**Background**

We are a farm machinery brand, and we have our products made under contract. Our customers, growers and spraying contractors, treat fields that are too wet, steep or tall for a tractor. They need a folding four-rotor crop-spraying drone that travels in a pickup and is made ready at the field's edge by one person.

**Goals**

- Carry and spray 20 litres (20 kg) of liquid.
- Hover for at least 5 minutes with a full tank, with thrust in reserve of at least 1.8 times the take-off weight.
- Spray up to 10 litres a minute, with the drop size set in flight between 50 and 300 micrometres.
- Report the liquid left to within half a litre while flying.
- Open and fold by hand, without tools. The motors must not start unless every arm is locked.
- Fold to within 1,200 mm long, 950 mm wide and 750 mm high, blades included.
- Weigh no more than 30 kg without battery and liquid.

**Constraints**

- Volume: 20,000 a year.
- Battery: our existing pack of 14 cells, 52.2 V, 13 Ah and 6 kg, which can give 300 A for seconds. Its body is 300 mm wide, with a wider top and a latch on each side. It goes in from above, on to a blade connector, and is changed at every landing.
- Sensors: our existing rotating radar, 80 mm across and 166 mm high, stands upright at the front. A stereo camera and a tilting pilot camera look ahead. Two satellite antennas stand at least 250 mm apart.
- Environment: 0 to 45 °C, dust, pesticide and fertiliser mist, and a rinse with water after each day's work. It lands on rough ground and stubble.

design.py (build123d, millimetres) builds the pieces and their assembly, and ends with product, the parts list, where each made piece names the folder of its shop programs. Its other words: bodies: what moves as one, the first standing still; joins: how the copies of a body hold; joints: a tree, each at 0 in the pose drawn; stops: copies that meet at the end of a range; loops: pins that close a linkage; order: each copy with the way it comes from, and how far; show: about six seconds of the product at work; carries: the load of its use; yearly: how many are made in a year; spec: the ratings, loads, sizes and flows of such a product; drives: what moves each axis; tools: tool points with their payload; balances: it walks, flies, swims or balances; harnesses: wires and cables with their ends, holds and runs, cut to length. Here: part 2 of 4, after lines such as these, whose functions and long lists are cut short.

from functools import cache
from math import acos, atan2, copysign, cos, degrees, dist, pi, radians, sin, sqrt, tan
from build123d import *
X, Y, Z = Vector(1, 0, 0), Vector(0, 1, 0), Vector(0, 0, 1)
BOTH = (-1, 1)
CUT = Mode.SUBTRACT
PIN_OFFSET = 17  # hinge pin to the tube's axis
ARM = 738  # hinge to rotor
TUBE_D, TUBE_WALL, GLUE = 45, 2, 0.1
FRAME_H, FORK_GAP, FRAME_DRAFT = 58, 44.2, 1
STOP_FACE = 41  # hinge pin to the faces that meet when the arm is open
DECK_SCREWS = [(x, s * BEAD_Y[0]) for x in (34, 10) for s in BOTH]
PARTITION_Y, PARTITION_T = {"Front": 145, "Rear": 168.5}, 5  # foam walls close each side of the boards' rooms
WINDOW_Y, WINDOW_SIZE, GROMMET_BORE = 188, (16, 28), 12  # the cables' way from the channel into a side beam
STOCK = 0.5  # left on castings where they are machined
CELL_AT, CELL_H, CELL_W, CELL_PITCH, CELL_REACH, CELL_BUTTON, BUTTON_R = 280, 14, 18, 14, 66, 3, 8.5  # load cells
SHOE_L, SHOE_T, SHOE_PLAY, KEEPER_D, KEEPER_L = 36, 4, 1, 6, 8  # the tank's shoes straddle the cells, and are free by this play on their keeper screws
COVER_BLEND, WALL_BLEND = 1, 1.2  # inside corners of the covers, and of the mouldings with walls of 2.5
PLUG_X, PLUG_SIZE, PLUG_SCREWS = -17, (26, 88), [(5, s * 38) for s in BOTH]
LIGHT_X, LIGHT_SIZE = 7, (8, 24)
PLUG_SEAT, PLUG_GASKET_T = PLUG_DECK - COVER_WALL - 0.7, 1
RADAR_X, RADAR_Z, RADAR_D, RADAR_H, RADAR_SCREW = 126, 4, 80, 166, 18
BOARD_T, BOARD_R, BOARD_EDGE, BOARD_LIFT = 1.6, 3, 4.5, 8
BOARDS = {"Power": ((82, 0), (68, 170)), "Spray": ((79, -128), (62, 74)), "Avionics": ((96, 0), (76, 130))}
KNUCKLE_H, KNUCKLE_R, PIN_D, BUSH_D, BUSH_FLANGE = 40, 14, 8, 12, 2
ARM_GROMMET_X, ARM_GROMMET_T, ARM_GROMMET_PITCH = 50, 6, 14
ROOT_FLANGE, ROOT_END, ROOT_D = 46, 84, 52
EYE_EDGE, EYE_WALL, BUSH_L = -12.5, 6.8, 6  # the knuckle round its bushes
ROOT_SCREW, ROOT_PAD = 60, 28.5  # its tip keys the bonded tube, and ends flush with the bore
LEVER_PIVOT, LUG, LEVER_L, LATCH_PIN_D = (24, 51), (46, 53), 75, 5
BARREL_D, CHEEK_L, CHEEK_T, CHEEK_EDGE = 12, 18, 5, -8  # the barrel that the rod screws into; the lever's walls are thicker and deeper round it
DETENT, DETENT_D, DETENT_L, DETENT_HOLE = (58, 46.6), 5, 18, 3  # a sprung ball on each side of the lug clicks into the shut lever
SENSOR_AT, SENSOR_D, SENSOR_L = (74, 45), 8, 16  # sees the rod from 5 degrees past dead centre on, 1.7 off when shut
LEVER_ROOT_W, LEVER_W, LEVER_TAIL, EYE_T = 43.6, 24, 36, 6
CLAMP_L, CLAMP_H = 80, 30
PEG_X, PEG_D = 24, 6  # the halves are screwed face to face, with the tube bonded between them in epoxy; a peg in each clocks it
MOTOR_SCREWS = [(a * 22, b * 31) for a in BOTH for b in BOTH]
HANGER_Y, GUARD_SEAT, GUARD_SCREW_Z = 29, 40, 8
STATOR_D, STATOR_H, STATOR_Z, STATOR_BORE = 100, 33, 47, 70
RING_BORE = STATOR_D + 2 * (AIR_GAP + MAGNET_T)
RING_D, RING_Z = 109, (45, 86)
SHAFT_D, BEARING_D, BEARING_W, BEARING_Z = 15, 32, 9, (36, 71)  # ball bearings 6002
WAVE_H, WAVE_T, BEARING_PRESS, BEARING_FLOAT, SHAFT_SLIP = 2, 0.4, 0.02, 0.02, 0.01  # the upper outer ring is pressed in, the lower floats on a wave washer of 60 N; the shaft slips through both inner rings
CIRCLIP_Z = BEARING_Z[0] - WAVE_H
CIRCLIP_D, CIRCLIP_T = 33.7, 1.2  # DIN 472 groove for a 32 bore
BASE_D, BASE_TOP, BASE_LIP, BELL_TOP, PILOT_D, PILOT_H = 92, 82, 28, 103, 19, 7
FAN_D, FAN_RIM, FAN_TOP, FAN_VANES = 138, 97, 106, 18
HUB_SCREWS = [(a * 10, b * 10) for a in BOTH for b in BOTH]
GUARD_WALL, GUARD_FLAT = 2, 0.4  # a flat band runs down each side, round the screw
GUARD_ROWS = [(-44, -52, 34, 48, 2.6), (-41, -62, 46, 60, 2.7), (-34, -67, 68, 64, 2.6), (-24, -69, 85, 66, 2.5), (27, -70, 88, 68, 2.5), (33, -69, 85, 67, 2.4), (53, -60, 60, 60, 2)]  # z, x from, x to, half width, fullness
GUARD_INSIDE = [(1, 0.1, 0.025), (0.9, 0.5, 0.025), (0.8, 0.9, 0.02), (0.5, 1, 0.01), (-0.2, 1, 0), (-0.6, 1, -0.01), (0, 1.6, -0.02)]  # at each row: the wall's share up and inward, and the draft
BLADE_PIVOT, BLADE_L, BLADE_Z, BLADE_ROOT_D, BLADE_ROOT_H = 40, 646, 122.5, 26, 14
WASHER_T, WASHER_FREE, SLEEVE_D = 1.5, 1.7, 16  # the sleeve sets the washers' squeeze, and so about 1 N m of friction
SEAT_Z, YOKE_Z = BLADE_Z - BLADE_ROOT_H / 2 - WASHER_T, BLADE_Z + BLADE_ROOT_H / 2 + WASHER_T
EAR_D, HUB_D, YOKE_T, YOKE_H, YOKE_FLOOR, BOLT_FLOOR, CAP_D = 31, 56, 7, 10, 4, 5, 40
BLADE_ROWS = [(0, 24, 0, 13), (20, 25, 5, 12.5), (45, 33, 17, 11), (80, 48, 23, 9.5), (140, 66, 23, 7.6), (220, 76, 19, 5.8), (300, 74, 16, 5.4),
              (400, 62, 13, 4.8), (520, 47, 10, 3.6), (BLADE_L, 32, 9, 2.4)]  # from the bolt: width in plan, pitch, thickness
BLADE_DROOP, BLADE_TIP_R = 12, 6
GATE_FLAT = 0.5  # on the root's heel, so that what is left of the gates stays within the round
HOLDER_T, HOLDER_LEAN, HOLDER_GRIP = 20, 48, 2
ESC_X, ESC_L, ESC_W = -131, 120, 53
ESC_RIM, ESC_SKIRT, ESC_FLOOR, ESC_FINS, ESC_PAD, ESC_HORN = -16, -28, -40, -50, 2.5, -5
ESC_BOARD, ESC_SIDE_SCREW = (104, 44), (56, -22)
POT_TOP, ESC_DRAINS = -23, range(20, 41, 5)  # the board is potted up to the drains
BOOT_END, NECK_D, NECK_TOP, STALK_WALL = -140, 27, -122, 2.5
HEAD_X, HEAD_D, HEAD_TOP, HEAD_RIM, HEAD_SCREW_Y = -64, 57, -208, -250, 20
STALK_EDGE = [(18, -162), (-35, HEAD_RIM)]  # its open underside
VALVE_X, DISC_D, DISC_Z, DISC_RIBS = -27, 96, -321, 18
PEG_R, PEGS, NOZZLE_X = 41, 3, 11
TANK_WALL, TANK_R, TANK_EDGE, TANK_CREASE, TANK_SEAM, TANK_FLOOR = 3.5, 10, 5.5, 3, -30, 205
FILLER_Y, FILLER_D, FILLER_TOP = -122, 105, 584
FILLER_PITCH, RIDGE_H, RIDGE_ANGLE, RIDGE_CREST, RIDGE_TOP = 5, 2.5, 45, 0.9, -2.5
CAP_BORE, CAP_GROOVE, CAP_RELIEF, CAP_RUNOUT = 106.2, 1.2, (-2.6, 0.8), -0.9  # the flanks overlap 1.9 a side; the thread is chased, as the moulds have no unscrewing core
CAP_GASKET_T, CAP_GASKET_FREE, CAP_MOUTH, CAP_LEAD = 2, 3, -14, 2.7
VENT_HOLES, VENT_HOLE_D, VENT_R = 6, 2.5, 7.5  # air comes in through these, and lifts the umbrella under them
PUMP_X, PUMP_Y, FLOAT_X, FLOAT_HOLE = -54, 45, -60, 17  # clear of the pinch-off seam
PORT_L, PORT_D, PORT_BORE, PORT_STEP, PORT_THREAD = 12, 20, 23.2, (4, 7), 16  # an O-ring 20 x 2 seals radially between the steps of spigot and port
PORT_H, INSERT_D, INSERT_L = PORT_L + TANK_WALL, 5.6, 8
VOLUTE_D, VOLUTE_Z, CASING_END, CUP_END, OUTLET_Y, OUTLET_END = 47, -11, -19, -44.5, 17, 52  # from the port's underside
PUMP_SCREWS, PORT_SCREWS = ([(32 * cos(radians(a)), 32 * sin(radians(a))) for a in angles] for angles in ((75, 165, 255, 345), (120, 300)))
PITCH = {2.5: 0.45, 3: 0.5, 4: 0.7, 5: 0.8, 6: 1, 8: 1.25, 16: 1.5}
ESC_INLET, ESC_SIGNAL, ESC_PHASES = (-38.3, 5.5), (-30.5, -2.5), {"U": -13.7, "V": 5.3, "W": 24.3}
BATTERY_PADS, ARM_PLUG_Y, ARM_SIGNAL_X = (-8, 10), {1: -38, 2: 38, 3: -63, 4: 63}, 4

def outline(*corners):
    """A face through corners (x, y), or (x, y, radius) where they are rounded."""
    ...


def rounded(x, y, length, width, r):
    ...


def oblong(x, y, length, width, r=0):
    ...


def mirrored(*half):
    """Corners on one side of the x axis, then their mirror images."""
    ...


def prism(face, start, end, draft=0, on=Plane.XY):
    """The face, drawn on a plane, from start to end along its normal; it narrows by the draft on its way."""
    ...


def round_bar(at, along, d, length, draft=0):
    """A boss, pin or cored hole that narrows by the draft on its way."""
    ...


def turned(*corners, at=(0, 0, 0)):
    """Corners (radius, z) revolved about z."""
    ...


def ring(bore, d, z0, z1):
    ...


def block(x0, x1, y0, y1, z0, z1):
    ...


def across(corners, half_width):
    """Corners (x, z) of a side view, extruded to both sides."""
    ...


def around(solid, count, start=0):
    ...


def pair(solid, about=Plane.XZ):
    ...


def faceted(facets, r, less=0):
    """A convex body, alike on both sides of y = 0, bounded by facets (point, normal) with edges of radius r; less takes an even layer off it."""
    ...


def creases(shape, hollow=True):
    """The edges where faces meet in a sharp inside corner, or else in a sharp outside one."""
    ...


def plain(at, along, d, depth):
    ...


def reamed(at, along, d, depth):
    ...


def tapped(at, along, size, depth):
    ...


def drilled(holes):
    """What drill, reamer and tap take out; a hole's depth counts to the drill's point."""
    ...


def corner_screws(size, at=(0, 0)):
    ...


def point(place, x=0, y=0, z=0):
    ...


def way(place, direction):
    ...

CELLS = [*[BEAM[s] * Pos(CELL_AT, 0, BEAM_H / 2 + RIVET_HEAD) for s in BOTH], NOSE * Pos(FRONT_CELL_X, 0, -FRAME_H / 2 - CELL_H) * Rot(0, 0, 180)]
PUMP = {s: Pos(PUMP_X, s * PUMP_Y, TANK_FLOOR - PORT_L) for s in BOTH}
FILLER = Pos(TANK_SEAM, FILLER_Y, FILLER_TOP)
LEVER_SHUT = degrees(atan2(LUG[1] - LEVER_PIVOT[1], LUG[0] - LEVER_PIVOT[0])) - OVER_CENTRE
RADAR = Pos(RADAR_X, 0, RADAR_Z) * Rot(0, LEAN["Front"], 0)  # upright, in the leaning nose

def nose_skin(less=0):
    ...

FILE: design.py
def make_radar_collar():
    """Grips the radome, and lies on the nose round its opening."""
    with BuildPart() as collar:
        add(round_bar((RADAR_X + 1, 0, -14), Z, RADAR_D + 18, 70, 1) & nose_skin(-2))
        split(bisect_by=Plane((RADAR_X + RADAR_D / 2 + 7.5, 0, 0), z_dir=(1, 0, 0.06)), keep=Keep.BOTTOM)  # it stops short of the nose's front face
        add([nose_skin(), turned((0, 0), (RADAR_D / 2 - 0.25, 0), (RADAR_D / 2 - 0.3, 60), (0, 60)).moved(RADAR)], mode=CUT)
    return collar.part


PARTITIONS = {  # corners and the holes for leads (x, z, d), which are slit; the edges are 0.3 oversize
    "Front": ([(-26.5, -24.9), (1, -25.4), (1, -15, 4), (10, -15, 4), (10, -25.6), (44.6, -26.2), (44.6, -29), (47.3, -29, 2.5), (51, -69.8, WALL_BLEND), (150.3, -69.8), (146.6, 4.2, 4), (41.6, 48.3), (-24.5, 48.3), (-24.5, 28.8),
               (44.6, 28.8), (44.6, 26.2), (-26.5, 24.9)], [(109, -48, 5)]),
    "Rear": ([(-26.5, -24.9), (44.6, -26.2), (44.6, -29.3), (114.4, -29.3), (111.9, 53.9, 4), (103.4, 60.3, 4), (22, 60.3), (22, 36), (-4, 36), (-4, 60.3), (-24.5, 60.3), (-24.5, 28.8),
              (44.6, 28.8), (44.6, 26.2), (-26.5, 24.9)], [(0, -12, 14), (22, -13, 13), (7, 9, 13)]),
}


def partition(end):
    corners, holes = PARTITIONS[end]
    with BuildPart() as wall:
        with BuildSketch():
            add(outline(*corners))
            for x, z, d in holes:
                with Locations((x, z)):
                    Circle(d / 2, mode=CUT)
        extrude(amount=PARTITION_T)
    return wall.part


def make_nose_partition():
    return partition("Front")


def make_tail_partition():
    return partition("Rear")


PLUG_FLANGE = rounded(-7.9, 0, 47.8, PLUG_SIZE[1] + 7, 6)
PLUG_WINDOWS = [rounded(PLUG_X, 0, *PLUG_SIZE, 8.6), rounded(LIGHT_X, 0, *LIGHT_SIZE, 2.6)]


def make_plug_gasket():
    with BuildPart() as gasket:
        with BuildSketch():
            add(outline(*PLUG_FLANGE))
            add([outline(*corners) for corners in PLUG_WINDOWS], mode=CUT)
            with Locations(*PLUG_SCREWS):
                Circle(3.6 / 2, mode=CUT)
        extrude(amount=PLUG_GASKET_T)
    return gasket.part


BRACKET_W, BRACKET_T = 84, 3


def bracket_section():
    """The radar bracket from the side: on the frame, down, and out under the radar."""
    top, seat = FRAME_H / 2, lambda x, z: tuple(point(RADAR, x, 0, z))[::2]
    return [(2, top), (52, top), seat(-44, -BRACKET_T), seat(26, -BRACKET_T), seat(26, 0), seat(-43, 0), (53, top + BRACKET_T), (2, top + BRACKET_T)]


def bracket_holes():
    holes = [plain((x, y, FRAME_H / 2 + BRACKET_T), -Z, 4.5, 6) for x, y in DECK_SCREWS]
    holes += [plain(point(RADAR, a * RADAR_SCREW, b * RADAR_SCREW), way(RADAR, -Z), 4.5, 6) for a in BOTH for b in BOTH]
    return holes + [plain(point(RADAR), way(RADAR, -Z), 16, 10)]


def make_radar_bracket():
    with BuildPart() as bracket:
        add(across(bracket_section(), BRACKET_W / 2))
        add(drilled(bracket_holes()), mode=CUT)
    return bracket.part


# ---------------------------------------------------------------- arm hinge and latch

def root_room():
    """The cable way through the knuckle, open toward the fork; it is lower beside the pin, where the walls carry the bushes."""
    eye = KNUCKLE_H / 2 - EYE_WALL + 0.2
    section = outline(*mirrored((-8, eye, 2.5), (9, eye), (12, 15.2), (37, 15.2, 2.5)))
    return [prism(section, -KNUCKLE_R - 2, STOP_FACE + 1, 0.8, Plane.YZ), prism(oblong(PIN_OFFSET, 0, 38, 28.4, 13), STOP_FACE, ROOT_FLANGE, 2, Plane.YZ) & prism(section, -KNUCKLE_R - 2, ROOT_FLANGE, 0.8, Plane.YZ),
            prism(oblong(37, 0, 14, 29, 2.5), -KNUCKLE_R - 2, 28, 0.8, Plane.YZ)]


def root_holes():
    return [reamed((0, 0, KNUCKLE_H / 2), -Z, BUSH_D, KNUCKLE_H + 2), reamed((*LUG, 8), -Z, LATCH_PIN_D, 17), reamed((*DETENT, 8), -Z, DETENT_D, 17),
            plain((SENSOR_AT[0], SENSOR_AT[1] + 1, 0), -Y, SENSOR_D + 0.1, 11), tapped((ROOT_SCREW, PIN_OFFSET - ROOT_PAD, 0), Y, 5, 8.2)]


@cache
def root_casting():
    """Socket, flange, knuckle and the forked lug for the latch rod, about the hinge pin."""
    axis, half = Vector(ROOT_FLANGE, PIN_OFFSET, 0), KNUCKLE_H / 2
    with BuildPart() as root:
        add(prism(oblong(PIN_OFFSET - 3.5, 0, 55, KNUCKLE_H + 1.9, 3), STOP_FACE, -KNUCKLE_R - 1, 0.7, Plane.YZ))
        add(prism(outline((STOP_FACE, EYE_EDGE - 0.7), (-KNUCKLE_R, EYE_EDGE + 0.2, 10), (-KNUCKLE_R, 8.5, 10), (17, 39), (STOP_FACE, 40)), -half - 2, half + 2), mode=Mode.INTERSECT)
        add(prism(oblong(PIN_OFFSET - 2, 0, ROOT_D + 6, FRAME_H - 1, 11), ROOT_FLANGE, STOP_FACE - STOCK, 2, Plane.YZ))
        add(round_bar(axis, X, ROOT_D + 1, ROOT_END - ROOT_FLANGE, 1))
        add(prism(oblong(PIN_OFFSET - ROOT_PAD + 3.8, 0, 8, 12), ROOT_FLANGE, ROOT_SCREW + 7, 0.8, Plane.YZ))
        lug = outline((STOP_FACE - STOCK, 40), (STOP_FACE - STOCK, LUG[1] + 5.2, 4.5), (ROOT_FLANGE, LUG[1] + 5.5), (ROOT_FLANGE + 4, LUG[1] + 5, 4), (62, 51, 4), (66, 45.3), (80, 44.8), (ROOT_END - 1, 40))
        thickness = across([(30, -7), (ROOT_FLANGE, -7.5), (90, -6.5), (90, 6.5), (ROOT_FLANGE, 7.5), (30, 7)], 70)
        add(prism(lug, -8, 8) & thickness)
        add([prism(oblong(LUG[1] + 3.5, 0, 20 + 2 * grow, EYE_T + 0.4 + 2 * grow), x, ROOT_FLANGE, 1.5, Plane.YZ) for x in (36, 90) for grow in [abs(x - ROOT_FLANGE) * tan(radians(1.5))]], mode=CUT)
        add(round_bar((ROOT_END, PIN_OFFSET, 0), -X, TUBE_D - 0.4, ROOT_END - ROOT_FLANGE, 1.2), mode=CUT)
        add(root_room(), mode=CUT)
    return root.part


TUBE_START, TUBE_END = ROOT_FLANGE - STOCK, ARM + CLAMP_L / 2 + 2


def make_arm_root():
    with BuildPart() as root:
        add(root_casting())
        add(pair(block(-20, STOP_FACE, -20, 60, KNUCKLE_H / 2, 40), Plane.XY), mode=CUT)
        add(round_bar((TUBE_START, PIN_OFFSET, 0), X, TUBE_D + 2 * GLUE, 50), mode=CUT)
        add(round_bar((ROOT_END, PIN_OFFSET, 0), -X, TUBE_D + 2 * GLUE + 1, 1, 45), mode=CUT)
        add(drilled(root_holes()), mode=CUT)
    return root.part


LEVER_EDGE, LEVER_ROOF, LEVER_BACK = -6, 8.8, 11.3  # the rim of the lever's open side, and both faces of its back
LEVER_HEEL = LEVER_L + 25  # where the shut lever lies on the tube
HEEL_Y = (PIN_OFFSET + TUBE_D / 2 - LEVER_PIVOT[1] - LEVER_HEEL * sin(radians(LEVER_SHUT))) / cos(radians(LEVER_SHUT))


def lever_room():
    """The lever's channel between the detent's two pads, the notch that the rod lies in when the arm is folded, and room for a finger under the tab."""
    wide, slim, tip = LEVER_ROOT_W / 2 - 3.8, LEVER_W / 2 - 3.35, LEVER_L + LEVER_TAIL + 2
    notch = prism(oblong(LEVER_L + 8, 0, 14, 7), -LEVER_EDGE, -7, 2, Plane.XZ) & prism(outline((LEVER_L, LEVER_EDGE), (LEVER_L + 14, LEVER_EDGE), (LEVER_L, 5)), -5, 5)
    finger = prism(outline((LEVER_HEEL + 1, LEVER_EDGE), (tip + 3, LEVER_EDGE), (tip, 1)), -2 * LEVER_W, 2 * LEVER_W)
    start, between = LEVER_L - CHEEK_L / 2 - 1, LEVER_W / 2 - CHEEK_T
    cheeks = (start - 4, slim, 2), (start, between, 2), (LEVER_L + 8, between, 2)
    return [prism(outline(*mirrored((-12, wide), (9, wide, 8), (28, slim + 4.4, 1), (31, slim, 1), *cheeks)), -LEVER_EDGE, -LEVER_ROOF, 3, Plane.XZ), notch, finger]


def lever_holes():
    click = point((Pos(*LEVER_PIVOT) * Rot(0, 0, LEVER_SHUT)).inverse(), *DETENT, 16)
    return [reamed((0, 0, LEVER_ROOT_W / 2), -Z, LATCH_PIN_D + 0.05, LEVER_ROOT_W + 1), reamed((LEVER_L, 0, LEVER_W / 2), -Z, BARREL_D, LEVER_W + 1), plain(click, -Z, DETENT_HOLE, 34)]


@cache
def lever_casting():
    """A channel that lies over lug and rod, with a heel and a finger tab beyond the rod's barrel."""
    wide, slim, tip = LEVER_ROOT_W / 2, LEVER_W / 2, LEVER_L + LEVER_TAIL
    plan = outline(*mirrored((-5.5, wide, 1), (10, wide, 10), (46, slim, 10), (LEVER_L + 10, slim, 10), (tip, slim - 3, 5)))
    side = outline((-7, LEVER_EDGE), (tip + 1, LEVER_EDGE), (tip + 1, 3.5), (LEVER_HEEL, LEVER_EDGE + 4, 6), (LEVER_L + 13, LEVER_EDGE + 5, 4), (LEVER_L + 9.5, LEVER_BACK, 5), (-1, LEVER_BACK, 4), (-7, 1))
    lobe = outline((LEVER_L - CHEEK_L / 2, LEVER_EDGE), (LEVER_L - CHEEK_L / 4, CHEEK_EDGE, 6), (LEVER_L + CHEEK_L / 4, CHEEK_EDGE, 6), (LEVER_L + CHEEK_L / 2, LEVER_EDGE))
    with BuildPart() as lever:
        add(prism(plan, -LEVER_EDGE, -12, 1.5, Plane.XZ))
        add(prism(side, -wide - 1, wide + 1), mode=Mode.INTERSECT)
        add(prism(oblong(LEVER_HEEL - 2.4, 0, 5, 12, 2), -LEVER_EDGE, -HEEL_Y, 3, Plane.XZ))
        add(pair(prism(oblong(LEVER_L, slim - CHEEK_T / 2, CHEEK_L, CHEEK_T), -LEVER_EDGE, 1 - CHEEK_EDGE, 3, Plane.XZ) & prism(lobe, -wide, wide), Plane.XY))
        add(lever_room(), mode=CUT)
        add(prism(oblong(-5, 0, 12, LEVER_ROOT_W - 8.8), -6, -12, 2, Plane.XZ), mode=CUT)
    return lever.part


def make_latch_lever():
    with BuildPart() as lever:
        add(lever_casting())
        add(drilled(lever_holes()), mode=CUT)
    return lever.part


def make_arm_grommet():
    """Sits in the tube's mouth, and grips the cable bundle and the hose."""
    with BuildPart() as grommet:
        add([round_bar((0, 0, 0), Z * s, TUBE_D - 2 * TUBE_WALL + 0.6, ARM_GROMMET_T / 2, 1) for s in BOTH])
        add([round_bar((0, t * ARM_GROMMET_PITCH / 2, 0), Z * s, GROMMET_BORE, ARM_GROMMET_T / 2, -1) for s in BOTH for t in BOTH], mode=CUT)
    return grommet.part


def barrel_holes():
    return [tapped((-BARREL_D / 2, 0, 0), X, 5, BARREL_D + 2)]


def make_latch_barrel():
    with BuildPart() as barrel:
        Cylinder((BARREL_D - 0.06) / 2, LEVER_W)
        chamfer(barrel.edges().filter_by(GeomType.CIRCLE), 0.4)
        add(drilled(barrel_holes()), mode=CUT)
    return barrel.part


# ---------------------------------------------------------------- arm tip

def clamp_holes():
    holes = [plain((x, y, CLAMP_H), -Z, 6.6, CLAMP_H + 3) for x, y in MOTOR_SCREWS]
    holes += [tapped((0, s * HANGER_Y, CLAMP_H), -Z, 4, 9) for s in BOTH]
    return holes + [tapped((0, s * GUARD_SEAT, GUARD_SCREW_Z), Y * -s, 4, 9) for s in BOTH]


def clamp_slot():
    return prism(oblong(-11, 0, 48, 24, 8), CLAMP_H + 1, 15, 2)


def clamp_cores():
    return [round_bar((x, y, CLAMP_H), -Z, 6, CLAMP_H, 1.5) for x, y in MOTOR_SCREWS]


@cache
def clamp_casting():
    """Half of the ribbed clamp at the tube's end: one carries the motor, the other what hangs below."""
    r = TUBE_D / 2 + GLUE
    with BuildPart() as clamp:
        add(round_bar((-CLAMP_L / 2, 0, 0), X, 2 * r + 5, CLAMP_L))
        add(block(-CLAMP_L / 2, CLAMP_L / 2, -32, 32, 0, 3.5))
        add(prism(oblong(0, 0, CLAMP_L, 64, 5), 0, CLAMP_H, 1.5), mode=Mode.INTERSECT)
        add([round_bar((x, y, 0), Z, 12.5, CLAMP_H, 1) for x, y in MOTOR_SCREWS])
        add([prism(oblong(x, 0, 3.4, 2 * y), 0, CLAMP_H, 1) for x, y in MOTOR_SCREWS if y > 0])
        add(pair(prism(oblong(0, GUARD_SEAT - 10, 8.6, 19.8, 1.5), 0, CLAMP_H, 0.6)))
        add(round_bar((-CLAMP_L, 0, 0), X, 2 * r, 2 * CLAMP_L), mode=CUT)
        add(round_bar((PEG_X, 0, r + 0.5), -Z, PEG_D, TUBE_WALL + 0.5, 1))
        add([clamp_slot(), *clamp_cores()], mode=CUT)
        split(bisect_by=Plane.XY)
    return clamp.part


def make_motor_clamp():
    with BuildPart() as clamp:
        add(clamp_casting())
        add(drilled(clamp_holes()), mode=CUT)
    return clamp.part


@cache
def guard_skin(less=0):
    """Half of the motor guard's outside, on the side of +y; with less, the room within it."""
    wires = []
    for k, (z, x0, x1, half, full) in enumerate(GUARD_ROWS):
        lift, inward, draft = GUARD_INSIDE[k]
        x0, x1, half, z = x0 + less * inward, x1 - less * inward, half - less * inward, z + less * lift
        bulge = lambda a: (abs(cos(a)) ** full + abs(sin(a)) ** full) ** (-1 / full)
        points = [Vector((x1 if cos(a) > 0 else -x0) * cos(a) * bulge(a), half * sin(a) * bulge(a), z + draft * half * sin(a) * bulge(a)) for a in (j * pi / 12 for j in range(13))]
        curve = Edge.make_spline(points, [Vector(-1, 18, 18 * draft), Vector(-1, -18, -18 * draft)], parameters=list(range(13)), scale=False)
        wires.append(Wire([curve, Edge.make_line(points[-1], points[0])]))
    skin, (low, *_, narrow, _), (high, *_, wide, _) = Solid.make_loft(wires, ruled=True), *GUARD_ROWS[3:5]
    return skin if less else skin.split(Plane((0, narrow - GUARD_FLAT, low), z_dir=(0, high - low, narrow - wide)), Keep.BOTTOM)


def guard_well(grow=0):
    return round_bar((0, GUARD_SEAT + GUARD_WALL - grow, GUARD_SCREW_Z), Y, 10 + 2 * grow, 35, -3)


def guard_foot_hole():
    """For the boot or the antenna."""
    return round_bar((0, -0.5, -37), -Z, 48, 43)


def guard_tube_hole():
    return round_bar((-55, -0.5, 0), -X, TUBE_D + 1.4, 45)


def make_left_guard():
    with BuildPart() as guard:
        add(guard_skin())
        add(guard_skin(GUARD_WALL) - guard_well(GUARD_WALL), mode=CUT)
        add(guard_well(), mode=CUT)
        add(round_bar((0, GUARD_SEAT - 1, GUARD_SCREW_Z), Y, 4.5, 4), mode=CUT)
        add([guard_tube_hole(), guard_foot_hole()], mode=CUT)
    return guard.part


def make_right_guard():
    with BuildPart() as guard:
        mirror(make_left_guard(), about=Plane.XZ)
    return guard.part


def sink_room():
    return prism(oblong(0, 0, ESC_BOARD[0] + 2.4, ESC_BOARD[1] + 3.5, 3), ESC_RIM, ESC_FLOOR, 1.5)


def sink_holes():
    x, z = ESC_SIDE_SCREW
    holes = [tapped((a * x, b * ESC_W / 2, z), Y * -b, 3, 7) for a in BOTH for b in BOTH]
    holes += [plain((x, b * ESC_W / 2, POT_TOP + 1.5), Y * -b, 3, 5) for x in ESC_DRAINS[::2] for b in BOTH]
    return holes + [tapped((*at, ESC_FLOOR + ESC_PAD), -Z, 3, 6) for at in corner_screws(ESC_BOARD)]


@cache
def sink_casting():
    """The speed controller's finned tray; its end walls lie against the tube."""
    under, plan = ESC_FLOOR - 2.5, oblong(0, 0, ESC_L - 2, ESC_W, 2)
    with BuildPart() as sink:
        add([prism(plan, ESC_SKIRT, to, 1.5) for to in (ESC_RIM, under)])
        add([prism(oblong(x, 0, 2.4, ESC_W - 1), under, ESC_FINS, 2) for x in range(-35, 40, 5)])
        add(pair(prism(oblong(-5, ESC_W / 2 - 1.6, 31, 2.4), under, ESC_FINS, 2)))
        add([round_bar((*at, under), -Z, 8, 7.5, 2) for at in corner_screws(ESC_BOARD)])
        add(pair(prism(oblong(ESC_SIDE_SCREW[0], 0, 4.6, ESC_W - 1), ESC_RIM, ESC_HORN, 1.5) & saddle_skin(SADDLE_WALL + 0.15), Plane.YZ))
        add(sink_room(), mode=CUT)
        add([round_bar((*at, ESC_FLOOR), Z, 7, ESC_PAD, 10) for at in corner_screws(ESC_BOARD)])
        add(round_bar((-ESC_L, 0, 0), X, TUBE_D + 2 * GLUE, 2 * ESC_L), mode=CUT)
    return sink.part


def make_controller_sink():
    with BuildPart() as sink:
        add(sink_casting())
        add(drilled(sink_holes()), mode=CUT)
    return sink.part


SADDLE_WALL, SADDLE_SILL = 2, 12


def saddle_skin(less=0):
    r, skirt = TUBE_D / 2 + GLUE + SADDLE_WALL - less, ESC_W / 2 + SADDLE_WALL - less
    shoulder = (r * cos(radians(12)), r * sin(radians(12)))
    with BuildPart() as skin:
        with BuildSketch(Plane.YZ):
            with BuildLine():
                side = [shoulder, (skirt - (ESC_RIM - ESC_SKIRT) * tan(radians(1.5)), ESC_RIM), (skirt, ESC_SKIRT)]
                Polyline(*side, *[(-y, z) for y, z in side[::-1]])
                ThreePointArc(shoulder, (0, r), (-shoulder[0], shoulder[1]))
            make_face()
        extrude(amount=ESC_L, both=True)
    return skin.part


def saddle_windows():
    """Each ends on a level sill, so that the wall keeps its thickness up to the edge."""
    side_view = across([(-48, 31), (-44.5, SADDLE_SILL, 6), (44.5, SADDLE_SILL, 6), (48, 31)], 50)
    return pair(prism(oblong(0, 25, 92, 39, 6), 30, 0, 1) & side_view)


def saddle_notch():
    """Over the tray's label plate."""
    return across([(-21, ESC_SKIRT), (11, ESC_SKIRT), (9, ESC_SKIRT + 2), (-19, ESC_SKIRT + 2)], 80)


def make_controller_saddle():
    x, z = ESC_SIDE_SCREW
    with BuildPart() as saddle:
        add(saddle_skin())
        add(saddle_skin(SADDLE_WALL), mode=CUT)
        add(prism(oblong(0, 0, ESC_L, 70), ESC_SKIRT, 30, 0.7), mode=Mode.INTERSECT)
        add(saddle_windows(), mode=CUT)
        add([round_bar((s * x, -35, z), Y, 3.4, 70) for s in BOTH], mode=CUT)
        add([prism(oblong(at, z, 2.5, 6), -35, 35, on=Plane.XZ) for at in ESC_DRAINS], mode=CUT)
        add(saddle_notch(), mode=CUT)
    return saddle.part


def bare_board(size, wire_holes=()):
    with BuildPart() as board:
        with BuildSketch():
            RectangleRounded(*size, BOARD_R)
            with Locations(*corner_screws(size)):
                Circle(1.6, mode=CUT)
            for x, y, d in wire_holes:
                with Locations((x, y)):
                    Circle(d / 2, mode=CUT)
        extrude(amount=BOARD_T)
    return board.part


def make_controller_board():
    return bare_board(ESC_BOARD, [*[(ESC_INLET[0], s * ESC_INLET[1], 4.4) for s in BOTH], *[(x, 0, 3.6) for x in ESC_PHASES.values()]])


def make_power_board():
    return bare_board(BOARDS["Power"][1], [(BATTERY_PADS[0], s * BATTERY_PADS[1], 6.3) for s in BOTH])


def make_spray_board():
    return bare_board(BOARDS["Spray"][1])


def make_avionics_board():
    return bare_board(BOARDS["Avionics"][1])


# ---------------------------------------------------------------- motor

BASE_PLATE = CLAMP_H + 4
BEARING_STOP = BEARING_Z[1] + BEARING_W


def base_holes():
    return [tapped((x, y, CLAMP_H), Z, 6, 16) for x, y in MOTOR_SCREWS]


def base_cores():
    return [round_bar((x, y, CLAMP_H - STOCK), Z, 4.6, 12, 2) for x, y in MOTOR_SCREWS]


@cache
def base_casting():
    """A bearing hub, six spokes and the ring that the stator sits on; the cooling air rises between the spokes."""
    foot, seat = CLAMP_H - STOCK, STATOR_BORE / 2
    with BuildPart() as base:
        add(turned((BEARING_D / 2 - 0.3, foot), (19.8, foot), (18.8, BASE_TOP), (BASE_LIP / 2 - 0.6, BASE_TOP), (BASE_LIP / 2 - STOCK, BEARING_STOP - STOCK), (BEARING_D / 2 - 1.3, BEARING_STOP - STOCK)))
        add(turned((seat - 3.4, foot), (BASE_D / 2 + STOCK, foot), (BASE_D / 2 + 0.3, BASE_PLATE), (seat + 2.2, BASE_PLATE, 1), (seat + 1.9, STATOR_Z + STOCK),
                   (seat + 0.9, STATOR_Z + STOCK), (seat + 0.3, STATOR_Z + STATOR_H), (seat - 2.4, STATOR_Z + STATOR_H)))
        add(around(prism(oblong(25.5, 0, 17, 3.6), foot, STATOR_Z + 24, 1), 6, 30))
        add([round_bar((x, y, foot), Z, 12, 14, 2) for x, y in MOTOR_SCREWS])
        add(base_cores(), mode=CUT)
    return base.part


def make_motor_base():
    tight, bore, groove = (BEARING_D - BEARING_PRESS) / 2, (BEARING_D + BEARING_FLOAT) / 2, CIRCLIP_Z - CIRCLIP_T - 0.1
    with BuildPart() as base:
        add(base_casting())
        add(turned((0, 20), (60, 20), (60, BASE_PLATE + 1), (BASE_D / 2, BASE_PLATE + 1), (BASE_D / 2, CLAMP_H), (bore + 0.5, CLAMP_H), (bore, CLAMP_H + 0.5), (bore, groove), (CIRCLIP_D / 2, groove),
                   (CIRCLIP_D / 2, CIRCLIP_Z), (bore, CIRCLIP_Z), (bore, BEARING_Z[1] - 1), (tight, BEARING_Z[1]), (tight, BEARING_STOP), (BASE_LIP / 2, BEARING_STOP), (BASE_LIP / 2, 90), (0, 90)), mode=CUT)
        top, seat = STATOR_Z + STATOR_H, STATOR_BORE / 2 - 0.03
        add(turned((seat, STATOR_Z), (50, STATOR_Z), (50, top), (seat - 0.5, top), (seat, top - 0.5)), mode=CUT)
        add(drilled(base_holes()), mode=CUT)
    return base.part


SPACER_D, SPACER_BORE = 19.5, SHAFT_D + 0.2


def make_bearing_spacer():
    """Between the inner rings, which the retainer screw clamps against the bell."""
    with BuildPart() as spacer:
        add(ring(SPACER_BORE, SPACER_D, BEARING_Z[0] + BEARING_W, BEARING_Z[1]))
    return spacer.part


SHAFT_END, SHAFT_PRESS, RETAINER_THREAD = BEARING_Z[0] + 0.5, 0.04, 13

def make_motor_shaft():
    r, press, top = (SHAFT_D - SHAFT_SLIP) / 2, (SHAFT_D + SHAFT_PRESS) / 2, BELL_TOP + PILOT_H
    with BuildPart() as shaft:
        add(turned((0, SHAFT_END), (r - 0.5, SHAFT_END), (r, SHAFT_END + 0.5), (r, BEARING_STOP), (press, BEARING_STOP + 0.2), (press, BELL_TOP), (PILOT_D / 2 - 0.03, BELL_TOP),
                   (PILOT_D / 2 - 0.03, top - 0.5), (PILOT_D / 2 - 0.53, top), (0, top)))
        add(drilled([tapped((0, 0, SHAFT_END), Z, 6, RETAINER_THREAD)]), mode=CUT)
    return shaft.part


def make_rotor_ring():
    with BuildPart() as rotor:
        add(ring(RING_BORE, RING_D, *RING_Z))
        chamfer(rotor.edges().filter_by(GeomType.CIRCLE).group_by(Axis.Z)[-1].sort_by(SortBy.RADIUS)[0], 0.5)
    return rotor.part


SPIGOT_H, SPIGOT_PLAY = 5, 0.05  # for retaining compound


def bell_holes():
    return [tapped((x, y, BELL_TOP), -Z, 5, 20) for x, y in HUB_SCREWS]


@cache
def bell_casting():
    """The spoked top of the rotor."""
    z, spigot = RING_Z[1], RING_BORE / 2
    with BuildPart() as bell:
        add(turned((spigot - 3, z - SPIGOT_H), (spigot + 0.4, z - SPIGOT_H), (spigot + 0.6, z - STOCK), (RING_D / 2, z - STOCK), (RING_D / 2, z), (RING_D / 2 - 0.2, z + 3), (spigot - 3, z + 3), (spigot - 3.3, z)))
        add(around(prism(oblong(30, 0, 43, 6), z, z + 3, 3), 8))
        add(around(prism(oblong(27, 0, 36, 3), z, BELL_TOP, 1.5) & across([(8, z), (40, z), (40, z + 3), (8, BELL_TOP - 2)], 5), 8))
        add(turned((0, BEARING_STOP - STOCK), (9.8, BEARING_STOP - STOCK), (10.1, z), (12, z), (11.5, BELL_TOP + STOCK), (0, BELL_TOP + STOCK)))
        add([round_bar((x, y, z), Z, 11, BELL_TOP + STOCK - z, 1.5) for x, y in HUB_SCREWS])
        add([round_bar((0, 0, z), Z * s, SHAFT_D - 1.8, 20, -1.5) for s in BOTH], mode=CUT)
        add([round_bar((x, y, BELL_TOP + STOCK), -Z, 3.9, 12, 1.5) for x, y in HUB_SCREWS], mode=CUT)
    return bell.part


def make_motor_bell():
    with BuildPart() as bell:
        add(bell_casting())
        add(ring(RING_BORE - SPIGOT_PLAY, RING_D + 2, RING_Z[1] - SPIGOT_H - 1, RING_Z[1]), mode=CUT)
        r = SHAFT_D / 2
        add(turned((0, 70), (15, 70), (15, BEARING_STOP), (r, BEARING_STOP), (r, BELL_TOP - 0.6), (r + 0.6, BELL_TOP), (30, BELL_TOP), (30, 110), (0, 110)), mode=CUT)
        add(drilled(bell_holes()), mode=CUT)
    return bell.part


def fan_skin():
    return turned((0, FAN_RIM), (FAN_D / 2, FAN_RIM), (FAN_D / 2 - 0.2, FAN_RIM + 1.8, 1), (HUB_D / 2, FAN_TOP, 6), (0, FAN_TOP))


def fan_casting():
    """A shallow cone over radial vanes, which draws air up through the stator."""
    with BuildPart() as fan:
        add(fan_skin())
        add(turned((0, FAN_RIM), (FAN_D / 2 - 1.5, FAN_RIM), (HUB_D / 2 + 4, BELL_TOP), (0, BELL_TOP)), mode=CUT)
        vane = prism(oblong(53, 0, 28, 2), FAN_RIM + 5, RING_Z[1] + 3.4, 1.5) & across([(42, 88), (55, 88), (65, FAN_RIM + 1), (41, FAN_RIM + 5)], 3)
        add(around(vane, FAN_VANES))
        add([round_bar((x, y, BELL_TOP), Z, 5.9, 3, 3) for x, y in HUB_SCREWS], mode=CUT)
    return fan.part


def fan_holes():
    return [plain((0, 0, FAN_TOP), -Z, PILOT_D + 0.25, 10)]


def make_motor_fan():
    with BuildPart() as fan:
        add(fan_casting())
        add(drilled(fan_holes()), mode=CUT)
    return fan.part


# ---------------------------------------------------------------- propeller

FORGE_STOCK, FORGE_DRAFT = 1, 5


def clamp_plan():
    """Both blade clamps from above: a round hub and two ears."""
    with BuildSketch() as plan:
        Circle(HUB_D / 2)
        SlotCenterToCenter(2 * BLADE_PIVOT, EAR_D)
        fillet([v for v in plan.vertices() if 1 < abs(v.Y) and abs(v.X) < HUB_D / 2], 14)
    return plan.face()


@cache
def seat_forging():
    with BuildPart() as seat:
        add(prism(clamp_plan(), FAN_TOP - FORGE_STOCK, SEAT_Z + FORGE_STOCK, FORGE_DRAFT))
        add(turned((0, SEAT_Z), (23, SEAT_Z), (21.4, YOKE_Z + FORGE_STOCK, 2), (0, YOKE_Z + FORGE_STOCK)))
    return seat.part


SEAT_HUB_D = 47  # the ears are faced up to this circle


def make_hub_seat():
    with BuildPart() as seat:
        add(seat_forging())
        add(turned((PILOT_D / 2 + 0.5, FAN_TOP), (60, FAN_TOP), (60, SEAT_Z), (SEAT_HUB_D / 2, SEAT_Z), (SEAT_HUB_D / 2, YOKE_Z), (PILOT_D / 2, YOKE_Z), (PILOT_D / 2, FAN_TOP + 0.5)), mode=Mode.INTERSECT)
        with Locations(*[(x, y, YOKE_Z) for x, y in HUB_SCREWS]):
            Hole(5.5 / 2)
        with Locations(*[(s * BLADE_PIVOT, 0, SEAT_Z) for s in BOTH]):
            Hole(8 / 2)
    return seat.part


@cache
def yoke_forging():
    with BuildPart() as yoke:
        add(prism(clamp_plan(), YOKE_Z - FORGE_STOCK, YOKE_Z + YOKE_T, FORGE_DRAFT))
        fillet(yoke.edges().group_by(Axis.Z)[-1], 2)
        add(turned((0, YOKE_Z + YOKE_T), (25, YOKE_Z + YOKE_T), (22.5, YOKE_Z + YOKE_H, 2), (0, YOKE_Z + YOKE_H)))
    return yoke.part


def make_hub_yoke():
    with BuildPart() as yoke:
        add(yoke_forging())
        split(bisect_by=Plane.XY.offset(YOKE_Z))
        add(round_bar((0, 0, YOKE_Z + YOKE_FLOOR), Z, CAP_D, YOKE_H), mode=CUT)
        with Locations(*[(x, y, YOKE_Z + YOKE_H) for x, y in HUB_SCREWS]):
            Hole(5.5 / 2)
        with Locations(*[(s * BLADE_PIVOT, 0, YOKE_Z + YOKE_T) for s in BOTH]):
            CounterBoreHole(8.2 / 2, 17 / 2, YOKE_T - BOLT_FLOOR)
    return yoke.part


def make_hub_cap():
    r, z = CAP_D / 2, YOKE_Z + YOKE_H
    with BuildPart() as cap:
        add(turned((0, z), (r - 2, z), (r - 2, z - 3), (r + 0.3, z - 3), (r + 0.3, z), (r + 1, z), (r + 1, z + 2, 1.5), (0, z + 2)))
    return cap.part


def blade_row(x):
    """Width, pitch and thickness at x, on a smooth curve through the rows."""
    k = max(j for j, row in enumerate(BLADE_ROWS[:-1]) if row[0] <= x)
    before, a, b, after = BLADE_ROWS[max(k - 1, 0)], BLADE_ROWS[k], BLADE_ROWS[k + 1], BLADE_ROWS[min(k + 2, len(BLADE_ROWS) - 1)]
    h = b[0] - a[0]
    t = (x - a[0]) / h
    return [(1 + 2 * t) * (1 - t) ** 2 * a[i] + t * t * (3 - 2 * t) * b[i] + t * (1 - t) * h * ((1 - t) * (b[i] - before[i]) / (b[0] - before[0]) - t * (after[i] - a[i]) / (after[0] - a[0])) for i in (1, 2, 3)]


def blade_point(x, angle, thick=1):
    """A point of the aerofoil at x: angle 0 is the leading edge, 180 the trailing edge; thick = 0 gives the camber line."""
    (width, pitch, t), c, s, foil = blade_row(x), cos(radians(angle)), sin(radians(angle)), min(x / 80, 1)
    camber = width / 2 * c * tan(radians(pitch)) + 0.035 * foil * width * s * s - BLADE_DROOP * (x / BLADE_L) ** 2
    return Vector(x, width / 2 * c, camber + thick * t / 2 * s * (1 + 0.45 * foil * c) / (1 + 0.09 * foil))


BLADE_STATIONS = [0, 15, 30, 48, 70, 100, 140, 190, 250, 320, 400, 480, 560, BLADE_L]


@cache
def blade_skin():
    sections = [Wire([Edge.make_spline([blade_point(x, a) for a in range(-90, 270, 30)], periodic=True, parameters=list(range(13)))]) for x in BLADE_STATIONS]
    r, half, tip = BLADE_ROOT_D / 2, BLADE_ROOT_H / 2, BLADE_ROWS[-1][1] / 2 + 1
    with BuildPart() as blade:
        add(Solid.make_loft(sections))
        add(turned((0, -half), (r - 0.2, -half), (r, 0), (r - 0.2, half), (0, half)).rotate(Axis.Z, 180))
        add(across([(-r - 1, -half - 1), (GATE_FLAT + 0.2 - r, -half - 1), (GATE_FLAT - r, 0), (GATE_FLAT + 0.2 - r, half + 1), (-r - 1, half + 1)], r), mode=CUT)
        add([round_bar((0, 0, 0), Z * s, SLEEVE_D + 0.2, half + 1, -0.6) for s in BOTH], mode=CUT)
        add(block(BLADE_L - BLADE_TIP_R, BLADE_L + 1, -30, 30, -30, 0) - prism(oblong(BLADE_L - 19.9, 0, 40, 2 * tip, BLADE_TIP_R), -31, 1), mode=CUT)
    return blade.part


CORE_STATIONS, CORE_T, CORE_EYE, CORE_PIPS = [3, 15, 30, 48, *range(70, 251, 30)], 4.6, 23, (120, 220)
CORE_TAB_Y, CORE_TAB_W = 2.6, 3.6  # a tab comes out flush on the root's heel, so that the core's gate lies on a free face


def core_point(x, angle, thick=1):
    """As blade_point, on the core: it follows the camber line over two thirds of the chord, and its edges are blunt."""
    foil, half = min(x / 80, 1), min(CORE_T, 0.42 * blade_row(x)[2]) / 2
    return blade_point(x, degrees(acos(0.17 * foil + (0.72 - 0.08 * foil) * cos(radians(angle)))), 0) + Z * thick * half * (0.55 + 0.45 * sin(radians(angle)))


def core_solids():
    """Its tongue, its eye, its tab, and the pips that keep it in the middle of the second mould."""
    sections = []
    for x in CORE_STATIONS:
        upper, lower = ([core_point(x, a, s) for a in (15, 60, 90, 120, 165)] for s in BOTH)
        edges = [Edge.make_line(core_point(x, a, 0), side[k]) for a, k in ((0, 0), (180, -1)) for side in (upper, lower)]
        sections.append(Wire([*[Edge.make_spline(side, parameters=list(range(5))) for side in (upper, lower)], *edges]))
    r, half = CORE_EYE / 2, CORE_T / 2 + 0.3
    pips = [prism(oblong(p.X, p.Y, 3, 3), p.Z, p.Z + 6, 3) + prism(oblong(p.X, p.Y, 3, 3), p.Z, p.Z - 6, 3) for p in (blade_point(x, 70, 0) for x in CORE_PIPS)]
    upper, lower = pair(prism(oblong(-r, CORE_TAB_Y, 5, CORE_TAB_W), 0, CORE_TAB_W / 2, 3), Plane.XY)
    return [Solid.make_loft(sections), turned((0, -half), (r - 0.05, -half), (r, 0), (r - 0.05, half), (0, half)).rotate(Axis.Z, 180), upper + lower, *pips]


@cache
def make_ccw_core():
    with BuildPart() as core:
        add(core_solids())
        add(blade_skin(), mode=Mode.INTERSECT)
    return core.part


@cache
def make_ccw_blade():
    """Solid from root to tip. The thick neck is moulded in two shots of the same nylon, so that neither sinks."""
    with BuildPart() as blade:
        add(blade_skin())
        for solid in core_solids():
            add(solid, mode=CUT)
    return blade.part


def make_cw_core():
    with BuildPart() as core:
        mirror(make_ccw_core(), about=Plane.XZ)
    return core.part


def make_cw_blade():
    with BuildPart() as blade:
        mirror(make_ccw_blade(), about=Plane.XZ)
    return blade.part


def make_blade_holder():
    """A foam loop over both blades, with a jaw that grips the tube; x points outward and y up."""
    lean, r = HOLDER_LEAN, (TUBE_D - HOLDER_GRIP) / 2
    with BuildPart() as holder:
        with BuildSketch():
            add(outline((-34, -32, 4), (38, -32, 4), (lean + 78, 92, 14), (lean + 78, 140, 12), (lean - 82, 140, 12), (lean - 86, 96, 14)))
            add(outline((lean - 71, 129, 4), (lean - 2, 129), (lean + 2, 126, 2), (lean + 6, 129), (lean + 67, 129, 4), (lean + 67, 98, 6), (lean + 50, 86, 6), (lean - 73, 100, 4)), mode=CUT)
            Circle(r, mode=CUT)
            add(outline((-16, 0), (-16, -20), (-22, -33), (22, -33), (16, -20), (16, 0)), mode=CUT)
        extrude(amount=HOLDER_T / 2, both=True)
    return holder.part


# ---------------------------------------------------------------- atomizers

BOOT_FLANGE, BOOT_GRIP, BOOT_SPACER_D, BOOT_SPACER_T = 4, 0.8, 6, 1


def boot_room():
    return turned((0, -CLAMP_H), (16.5, -CLAMP_H), (16, -75), (NECK_D / 2 - 2, NECK_TOP), (0, NECK_TOP))


def make_stalk_boot():
    """A fluted rubber cone that lets the stalk give way."""
    top = -CLAMP_H
    with BuildPart() as boot:
        add(turned((0, top), (22, top), (21.5, -92, 30), (17, NECK_TOP - 2), (17, BOOT_END), (0, BOOT_END)))
        add(around(prism(oblong(22.5, 0, 6, 2.5), NECK_TOP - 7, -52), 16), mode=CUT)
        add(prism(outline(*mirrored((-25, 12, 8), (-7, HANGER_Y + 7, 6), (7, HANGER_Y + 7, 6), (25, 12, 8))), top, top - BOOT_FLANGE))
        add([boot_room(), round_bar((0, 0, BOOT_END), Z, NECK_D - BOOT_GRIP, NECK_TOP - BOOT_END)], mode=CUT)
        add(round_bar((0, 0, BOOT_END), Z, NECK_D + COVER_BLEND, 2, 45), mode=CUT)  # leads the neck in, and clears its blend
        add([round_bar((0, s * HANGER_Y, top), -Z, BOOT_SPACER_D, BOOT_FLANGE) for s in BOTH], mode=CUT)
    return boot.part


def stalk_under():
    """All that lies below the stalk's open underside."""
    (x0, z0), (x1, z1) = STALK_EDGE
    return across([(200, z0), (x0, z0), (x1, z1), (-200, z1), (-200, -400), (200, -400)], 200)


@cache
def stalk_skin(less=0):
    neck, head = NECK_D / 2 - less, HEAD_D / 2 - less
    with BuildPart() as skin:
        add(turned((0, NECK_TOP + less), (neck - 0.25, NECK_TOP + less), (neck, BOOT_END - less), (17 - less, BOOT_END - less), (18.8 - less, -225), (0, -225)))
        add(faceted([((-12, 0, BOOT_END - 8), (-0.83, 0, 0.56)), ((0, 14, BOOT_END), (0, 1, 0.02)), ((0, 0, BOOT_END - 8), (0, 0, 1)), ((2, 0, 0), (1, 0, 0)), ((-72, 0, 0), (-1, 0, 0)), ((0, 0, -270), (0, 0, -1))], 5, less)
            - block(-100, HEAD_X + 4, -30, 30, -300, -100))
        add(turned((0, HEAD_TOP - less), (14 - less / 2, HEAD_TOP - less, 4 - less), (head - 0.5, HEAD_TOP - 24 - less / 3, 6 - less), (head, HEAD_RIM - 5), (0, HEAD_RIM - 5), at=(HEAD_X, 0, 0)))
        add(pair(prism(oblong(HEAD_X, HEAD_SCREW_Y + 8, 8 + 2 * less, 24 + 2 * less, 3.5 + less), HEAD_TOP, HEAD_RIM + STALK_WALL - less * 1.5, 1)), mode=CUT)  # scallops for the screws
    return skin.part


def make_atomizer_stalk():
    with BuildPart() as stalk:
        add(stalk_skin())
        add(stalk_skin(STALK_WALL), mode=CUT)
        add(stalk_under(), mode=CUT)
        corners = creases(stalk.part)
        screw_seats = corners.group_by(Axis.Z)[0]
        fillet([edge for edge in corners if edge not in screw_seats], COVER_BLEND)
        add([round_bar((HEAD_X, s * HEAD_SCREW_Y, HEAD_RIM), Z, 3.4, STALK_WALL) for s in BOTH], mode=CUT)
    return stalk.part


def d_shaft(z0, z1, play=0):
    """The atomizer motor's 6 mm shaft with its flat."""
    return round_bar((0, 0, z0), Z, 6 + 2 * play, z1 - z0) - block(2.5 + play, 5, -5, 5, z0, z1)


def make_atomizer_disc():
    """The lower layer: liquid runs out between its ribs."""
    with BuildPart() as disc:
        add(round_bar((0, 0, 0), Z, DISC_D, 2, 3))
        add(round_bar((0, 0, 2), Z, 10.5, 6, 1))
        add(around(prism(oblong(33, 0, 27, 1.4), 2, 5, 2), DISC_RIBS))
        add(around(turned((0, 2), (1.5, 2), (1.4, 5), (1, 5), (0.95, 6.6), (0, 6.6), at=(PEG_R, 0, 0)), PEGS))  # pegs centre the cover for welding
        add([d_shaft(2, 8, 0.03), round_bar((0, 0, 0), Z, 3.2, 2)], mode=CUT)
    return disc.part


def make_disc_cover():
    with BuildPart() as cover:
        add(turned((17, 9), (24, 9), (36, 5), (DISC_D / 2, 5), (DISC_D / 2 - 0.2, 6.8, 1), (36.3, 6.8), (24.3, 10.8), (17.1, 10.8)))
        add(around(prism(oblong(41, 0, 11, 1.2), 6.8, 7.5, 5), DISC_RIBS, 180 / DISC_RIBS))
        add(around(round_bar((PEG_R, 0, 5), Z, 2.1, 2), PEGS), mode=CUT)
    return cover.part


# ---------------------------------------------------------------- tank and pumps

def shoe_place(cell):
    """The middle of a load cell's button: level but for the tank's draft, with y toward the keeper screw."""
    at = point(cell, CELL_REACH, 0, CELL_H + CELL_BUTTON - BUTTON_R)
    return Pos(at) * Rot(0, degrees(atan2(copysign(0.02, TANK_SEAM - at.X), 1)), 0) * Rot(0, 0, 180 * (at.Y < 1))


def seat_facet(cell):
    """The face of the tank to which this load cell's shoe is welded."""
    x, _, z = point(shoe_place(cell), 0, 0, BUTTON_R + SHOE_T)
    return (x, 0, z), (copysign(0.02, x - TANK_SEAM), 0, -1)


def shoe_holes():
    return [plain((0, CELL_W, 0), -Y, KEEPER_D + 2 * SHOE_PLAY, 14)]


def shoe_moulding():
    """Stands on the button; its flared cheeks find the cell as the tank is lowered."""
    inside, low = CELL_W / 2 + SHOE_PLAY, KEEPER_D / 2 + SHOE_PLAY + 3.8
    half = [(inside - 0.3, BUTTON_R, 0.8), (inside, -4.5), (inside + 2, -low), (inside + SHOE_T, -low), (inside + SHOE_T + 0.3, BUTTON_R + SHOE_T)]
    with BuildPart() as shoe:
        add(prism(outline(*half, *[(-c[0], *c[1:]) for c in half[::-1]]), -SHOE_L, SHOE_L, on=Plane.YZ))
        add(across([(-SHOE_L / 2, BUTTON_R + SHOE_T + 0.5), (-6, -low - 0.5, 7), (6, -low - 0.5, 7), (SHOE_L / 2, BUTTON_R + SHOE_T + 0.5)], CELL_W), mode=Mode.INTERSECT)
    return shoe.part


def make_tank_shoe():
    with BuildPart() as shoe:
        add(shoe_moulding())
        add(drilled(shoe_holes()), mode=CUT)
    return shoe.part


def make_pump_port():
    """Its flange is hot-plate welded under the sump. The pump, strainer and all, is pushed in from below."""
    bore, under = PORT_BORE / 2, PORT_L - 3
    turn = degrees(atan2(*PORT_SCREWS[0][::-1]))
    with BuildPart() as port:
        add(turned((0, 0), (14.6, 0), (14.8, under), (19.9, under), (20, PORT_L), (0, PORT_L)))
        add([prism(oblong(0, 0, dist(*PORT_SCREWS), width), PORT_L, to, 1).rotate(Axis.Z, turn) for width, to in ((11, under), (3, 2))])
        add([round_bar((x, y, PORT_L), -Z, 11.6, PORT_L, 1) for x, y in PORT_SCREWS])
        add(turned((0, 0), (bore + 0.6, 0), (bore + 0.05, 1.5), (bore, PORT_STEP[1]), (PORT_D / 2 + 0.2, PORT_STEP[1]), (PORT_D / 2 + 0.15, PORT_L), (0, PORT_L)), mode=CUT)
        add([round_bar((x, y, 0), Z, INSERT_D, PORT_L - 2, 0.5) for x, y in PORT_SCREWS], mode=CUT)
    return port.part


@cache
def tank_core():
    """The tank less the radius of its edges: broad shoulders over the beams, a funnel between them, two recesses on top and the filler neck."""
    x, top = TANK_SEAM, 568
    (px, _, pz), _ = ledge = seat_facet(CELLS[0])
    shoulders = [((x, 0, top), (-0.35, 0, 1)), ((x, 0, top), (0.08, 0, 1)), ((108, 0, 557), (0.6, 0, 0.8)), ((140, 0, 0), (1, 0, 0)), ((-242, 0, 0), (-1, 0, 0)),
                 ((x, 152, top), (-0.35, 0.9, 1)), ((x, 152, top), (0.08, 0.9, 1)), ((x, 206, 0), (-0.03, 1, 0)), ((x, 206, 0), (0.03, 1, 0)), ((-242, 112, 0), (-0.8, 0.6, 0)),
                 ((140, 145, 0), (0.8, 0.6, 0)), ((104, 122, 557), (0.55, 0.45, 0.7)), ledge, ((px + SHOE_L / 2, 0, pz), (0.16, 0, -1)), ((x, 0, pz - 0.02 * (px - x)), (-0.02, 0, -1))]
    middle = [((0, 0, 485), (0, 0, 1)), ((-238, 0, 0), (-1, 0, 0)), ((122, 0, 0), (1, 0, 0)), ((x, 171, 0), (-0.03, 1, 0)), ((x, 171, 0), (0.03, 1, 0)), ((-238, 108, 0), (-0.8, 0.6, 0)),
              seat_facet(CELLS[2]), ((x, 0, 296), (0.7, 0, -1)), ((x, 171, 418), (-0.05, 1, -1)), ((x, 171, 418), (0.2, 1, -1))]
    sump = [((0, 0, 400), (0, 0, 1)), ((0, 0, TANK_FLOOR), (0, 0, -1)), ((x - 52, 0, TANK_FLOOR), (-1, 0, -0.4)), ((x + 28, 0, TANK_FLOOR), (1, 0, -0.25)),
            ((x, 76, TANK_FLOOR), (-0.04, 1, -0.05)), ((x, 76, TANK_FLOOR), (0.04, 1, -0.05))]
    front_dip = [((-84, 0, 537), (0.35, 0, -1)), ((-84, 62, 537), (0.3, 1, -0.8)), ((-88, 0, 537), (1, 0, -0.3)), ((-300, 0, 0), (-1, 0, 0)), ((-84, 0, 590), (-0.35, 0, 1))]
    rear_dip = [((82, 0, 541), (-0.08, 0, -1)), ((82, 42, 541), (-0.2, 1, -0.8)), ((82, 0, 541), (-1, 0, -1)), ((200, 0, 0), (1, 0, 0)), ((0, 0, 600), (0, 0, 1))]
    grip = [((127, 0, 0), (-1, 0, 0)), ((127, 48, 0), (-1, 1, 0)), ((200, 0, 0), (1, 0, 0)), ((0, 0, 600), (0, 0, 1)), ((0, 0, 400), (0, 0, -1))]
    with BuildPart() as skin:
        for facets in (shoulders, middle, sump):
            add(faceted(facets, TANK_R))
        for facets in (front_dip, rear_dip, grip):
            add(faceted(facets, 6), mode=CUT)
        add(round_bar((x, FILLER_Y, 520), Z, FILLER_D, FILLER_TOP - 505))
    return skin.solid().offset_3d([], TANK_CREASE, kind=Kind.ARC).offset_3d([], -TANK_CREASE - TANK_EDGE, kind=Kind.ARC)


@cache
def tank_skin(less=0):
    return tank_core().offset_3d([], TANK_EDGE - less, kind=Kind.ARC).split(Plane.XY.offset(FILLER_TOP), Keep.BOTTOM)


def tank_holes():
    return [*[plain(point(PUMP[s], z=PORT_L), Z, PORT_D + 0.5, 11) for s in BOTH], plain((FLOAT_X, 0, TANK_FLOOR), Z, FLOAT_HOLE, 10)]


def ridge(d, top, quarters, crest):
    """A right-hand trapezoidal thread on a diameter, which winds down from top."""
    r, drop, sunk = d / 2, FILLER_PITCH / 4, 0.5
    section = outline(*mirrored((r - sunk, crest / 2 + (RIDGE_H + sunk) * tan(radians(RIDGE_ANGLE / 2))), (r + RIDGE_H, crest / 2))).moved(Plane.XZ.location)
    path = Wire([Edge.make_helix(FILLER_PITCH, drop, r).moved(Pos(0, 0, k * drop) * Rot(0, 0, 90 * k)) for k in range(quarters)])
    return Solid.sweep(section, path, is_frenet=True).moved(Pos(0, 0, top - quarters * drop))


def neck_thread():
    return ridge(FILLER_D, RIDGE_TOP, 6, RIDGE_CREST).moved(FILLER)


def make_tank():
    with BuildPart() as tank:
        add([tank_skin(), neck_thread()])
        add(tank_skin(TANK_WALL), mode=CUT)
        add(drilled(tank_holes()), mode=CUT)
    return tank.part


def cap_skin():
    r, roof = CAP_BORE / 2 + RIDGE_H + 2.2, CAP_GASKET_T + 2.5
    with BuildPart() as skin:
        add(turned((0, CAP_MOUTH), (r + 0.3, CAP_MOUTH), (r, roof, 3), (38, roof), (35, roof + 3, 2), (14, roof + 3), (12.5, roof + 1), (0, roof + 1)))
        add(around(prism(oblong(49, 0, 27, 4, 1.5), CAP_MOUTH, roof + 6, 1), 4))
        add(around(prism(oblong(r, 0, 4, 3, 1), CAP_MOUTH, roof - 3, 1), 12, 15))
    return skin.part


def cap_moulding():
    """From the neck's rim."""
    z = CAP_GASKET_T
    with BuildPart() as cap:
        add(cap_skin())
        add(turned((0, -20), (CAP_BORE / 2 + 0.22, -20), (CAP_BORE / 2, z), (37, z), (34, z + 3), (15, z + 3), (13.5, z + 1), (4, z + 1), (4, z + 6), (0, z + 6)), mode=CUT)
        add(around(round_bar((VENT_R, 0, z), Z, VENT_HOLE_D, 3.5), VENT_HOLES), mode=CUT)
    return cap.part


def make_tank_cap():
    """The thread starts in a chamfer, and runs out through another into a groove, so that both its ends are blunt."""
    with BuildPart() as cap:
        add(cap_moulding())
        add(ridge(CAP_BORE, CAP_RUNOUT, 15, CAP_GROOVE), mode=CUT)
        (low, high), root = CAP_RELIEF, CAP_BORE / 2 + RIDGE_H + 0.1
        add(turned((root - 4, low - 4), (root, low), (root, high), (root - 4, high)), mode=CUT)
        add(turned((0, CAP_MOUTH), (CAP_BORE / 2 + CAP_LEAD, CAP_MOUTH), (CAP_BORE / 2 - 1, CAP_MOUTH + CAP_LEAD + 1), (0, CAP_MOUTH + CAP_LEAD + 1)), mode=CUT)
    return cap.part


def casing_room():
    top = -5
    return turned((0, CASING_END), (VOLUTE_D / 2 + 0.2, CASING_END), (VOLUTE_D / 2, top, 1), (7, top), (6.7, PORT_H), (0, PORT_H))


def outlet_bore():
    return round_bar((OUTLET_END, OUTLET_Y, VOLUTE_Z), -X, 6.4, OUTLET_END - 8, 0.5)


def casing_holes():
    return [tapped((0, 0, PORT_H), -Z, PORT_THREAD, 15) | {"pitch": PITCH[PORT_THREAD]}]


def casing_moulding():
    """Its stepped inlet reaches through port and tank floor, and carries the strainer; the outlet takes a hose of 8 mm bore."""
    r, top, pilot = VOLUTE_D / 2 + 4, -2, PORT_BORE / 2 - 0.1
    with BuildPart() as casing:
        add(turned((0, CASING_END), (r, CASING_END), (r + 0.2, VOLUTE_Z), (r, top, 2), (pilot, top), (pilot - 0.06, PORT_STEP[0]), (PORT_D / 2, PORT_STEP[0]), (PORT_D / 2 - 0.12, PORT_H), (0, PORT_H)))
        add([round_bar((x, y, VOLUTE_Z), Z * s, 10, h, 1) for x, y in PORT_SCREWS for s, h in ((1, -VOLUTE_Z), (-1, VOLUTE_Z - CASING_END))])
        add([round_bar((x, y, VOLUTE_Z), Z * s, 4.4, 12, -0.5) for x, y in PORT_SCREWS for s in BOTH], mode=CUT)
        add([round_bar((x, y, VOLUTE_Z), Z * s, 10.5, h, 1.5) for x, y in PUMP_SCREWS for s, h in ((1, 1), (-1, VOLUTE_Z - CASING_END))])
        add(turned((0, 0), (5.5, 0), (5.5, 34), (4.4, 34), (4.4, OUTLET_END - 6), (4.9, OUTLET_END - 6), (4.2, OUTLET_END), (0, OUTLET_END)).moved(Plane((0, OUTLET_Y, VOLUTE_Z), x_dir=Y, z_dir=X).location))
        add([casing_room(), outlet_bore()], mode=CUT)
        add([round_bar((x, y, CASING_END), Z, 3.4, 10) for x, y in PUMP_SCREWS], mode=CUT)
    return casing.part


def make_pump_casing():
    with BuildPart() as casing:
        add(casing_moulding())
        add(drilled(casing_holes()), mode=CUT)
    return casing.part


CUP_FLANGE, SPINDLE_SEAT, SPINDLE_TIP = 3.5, -36, 6
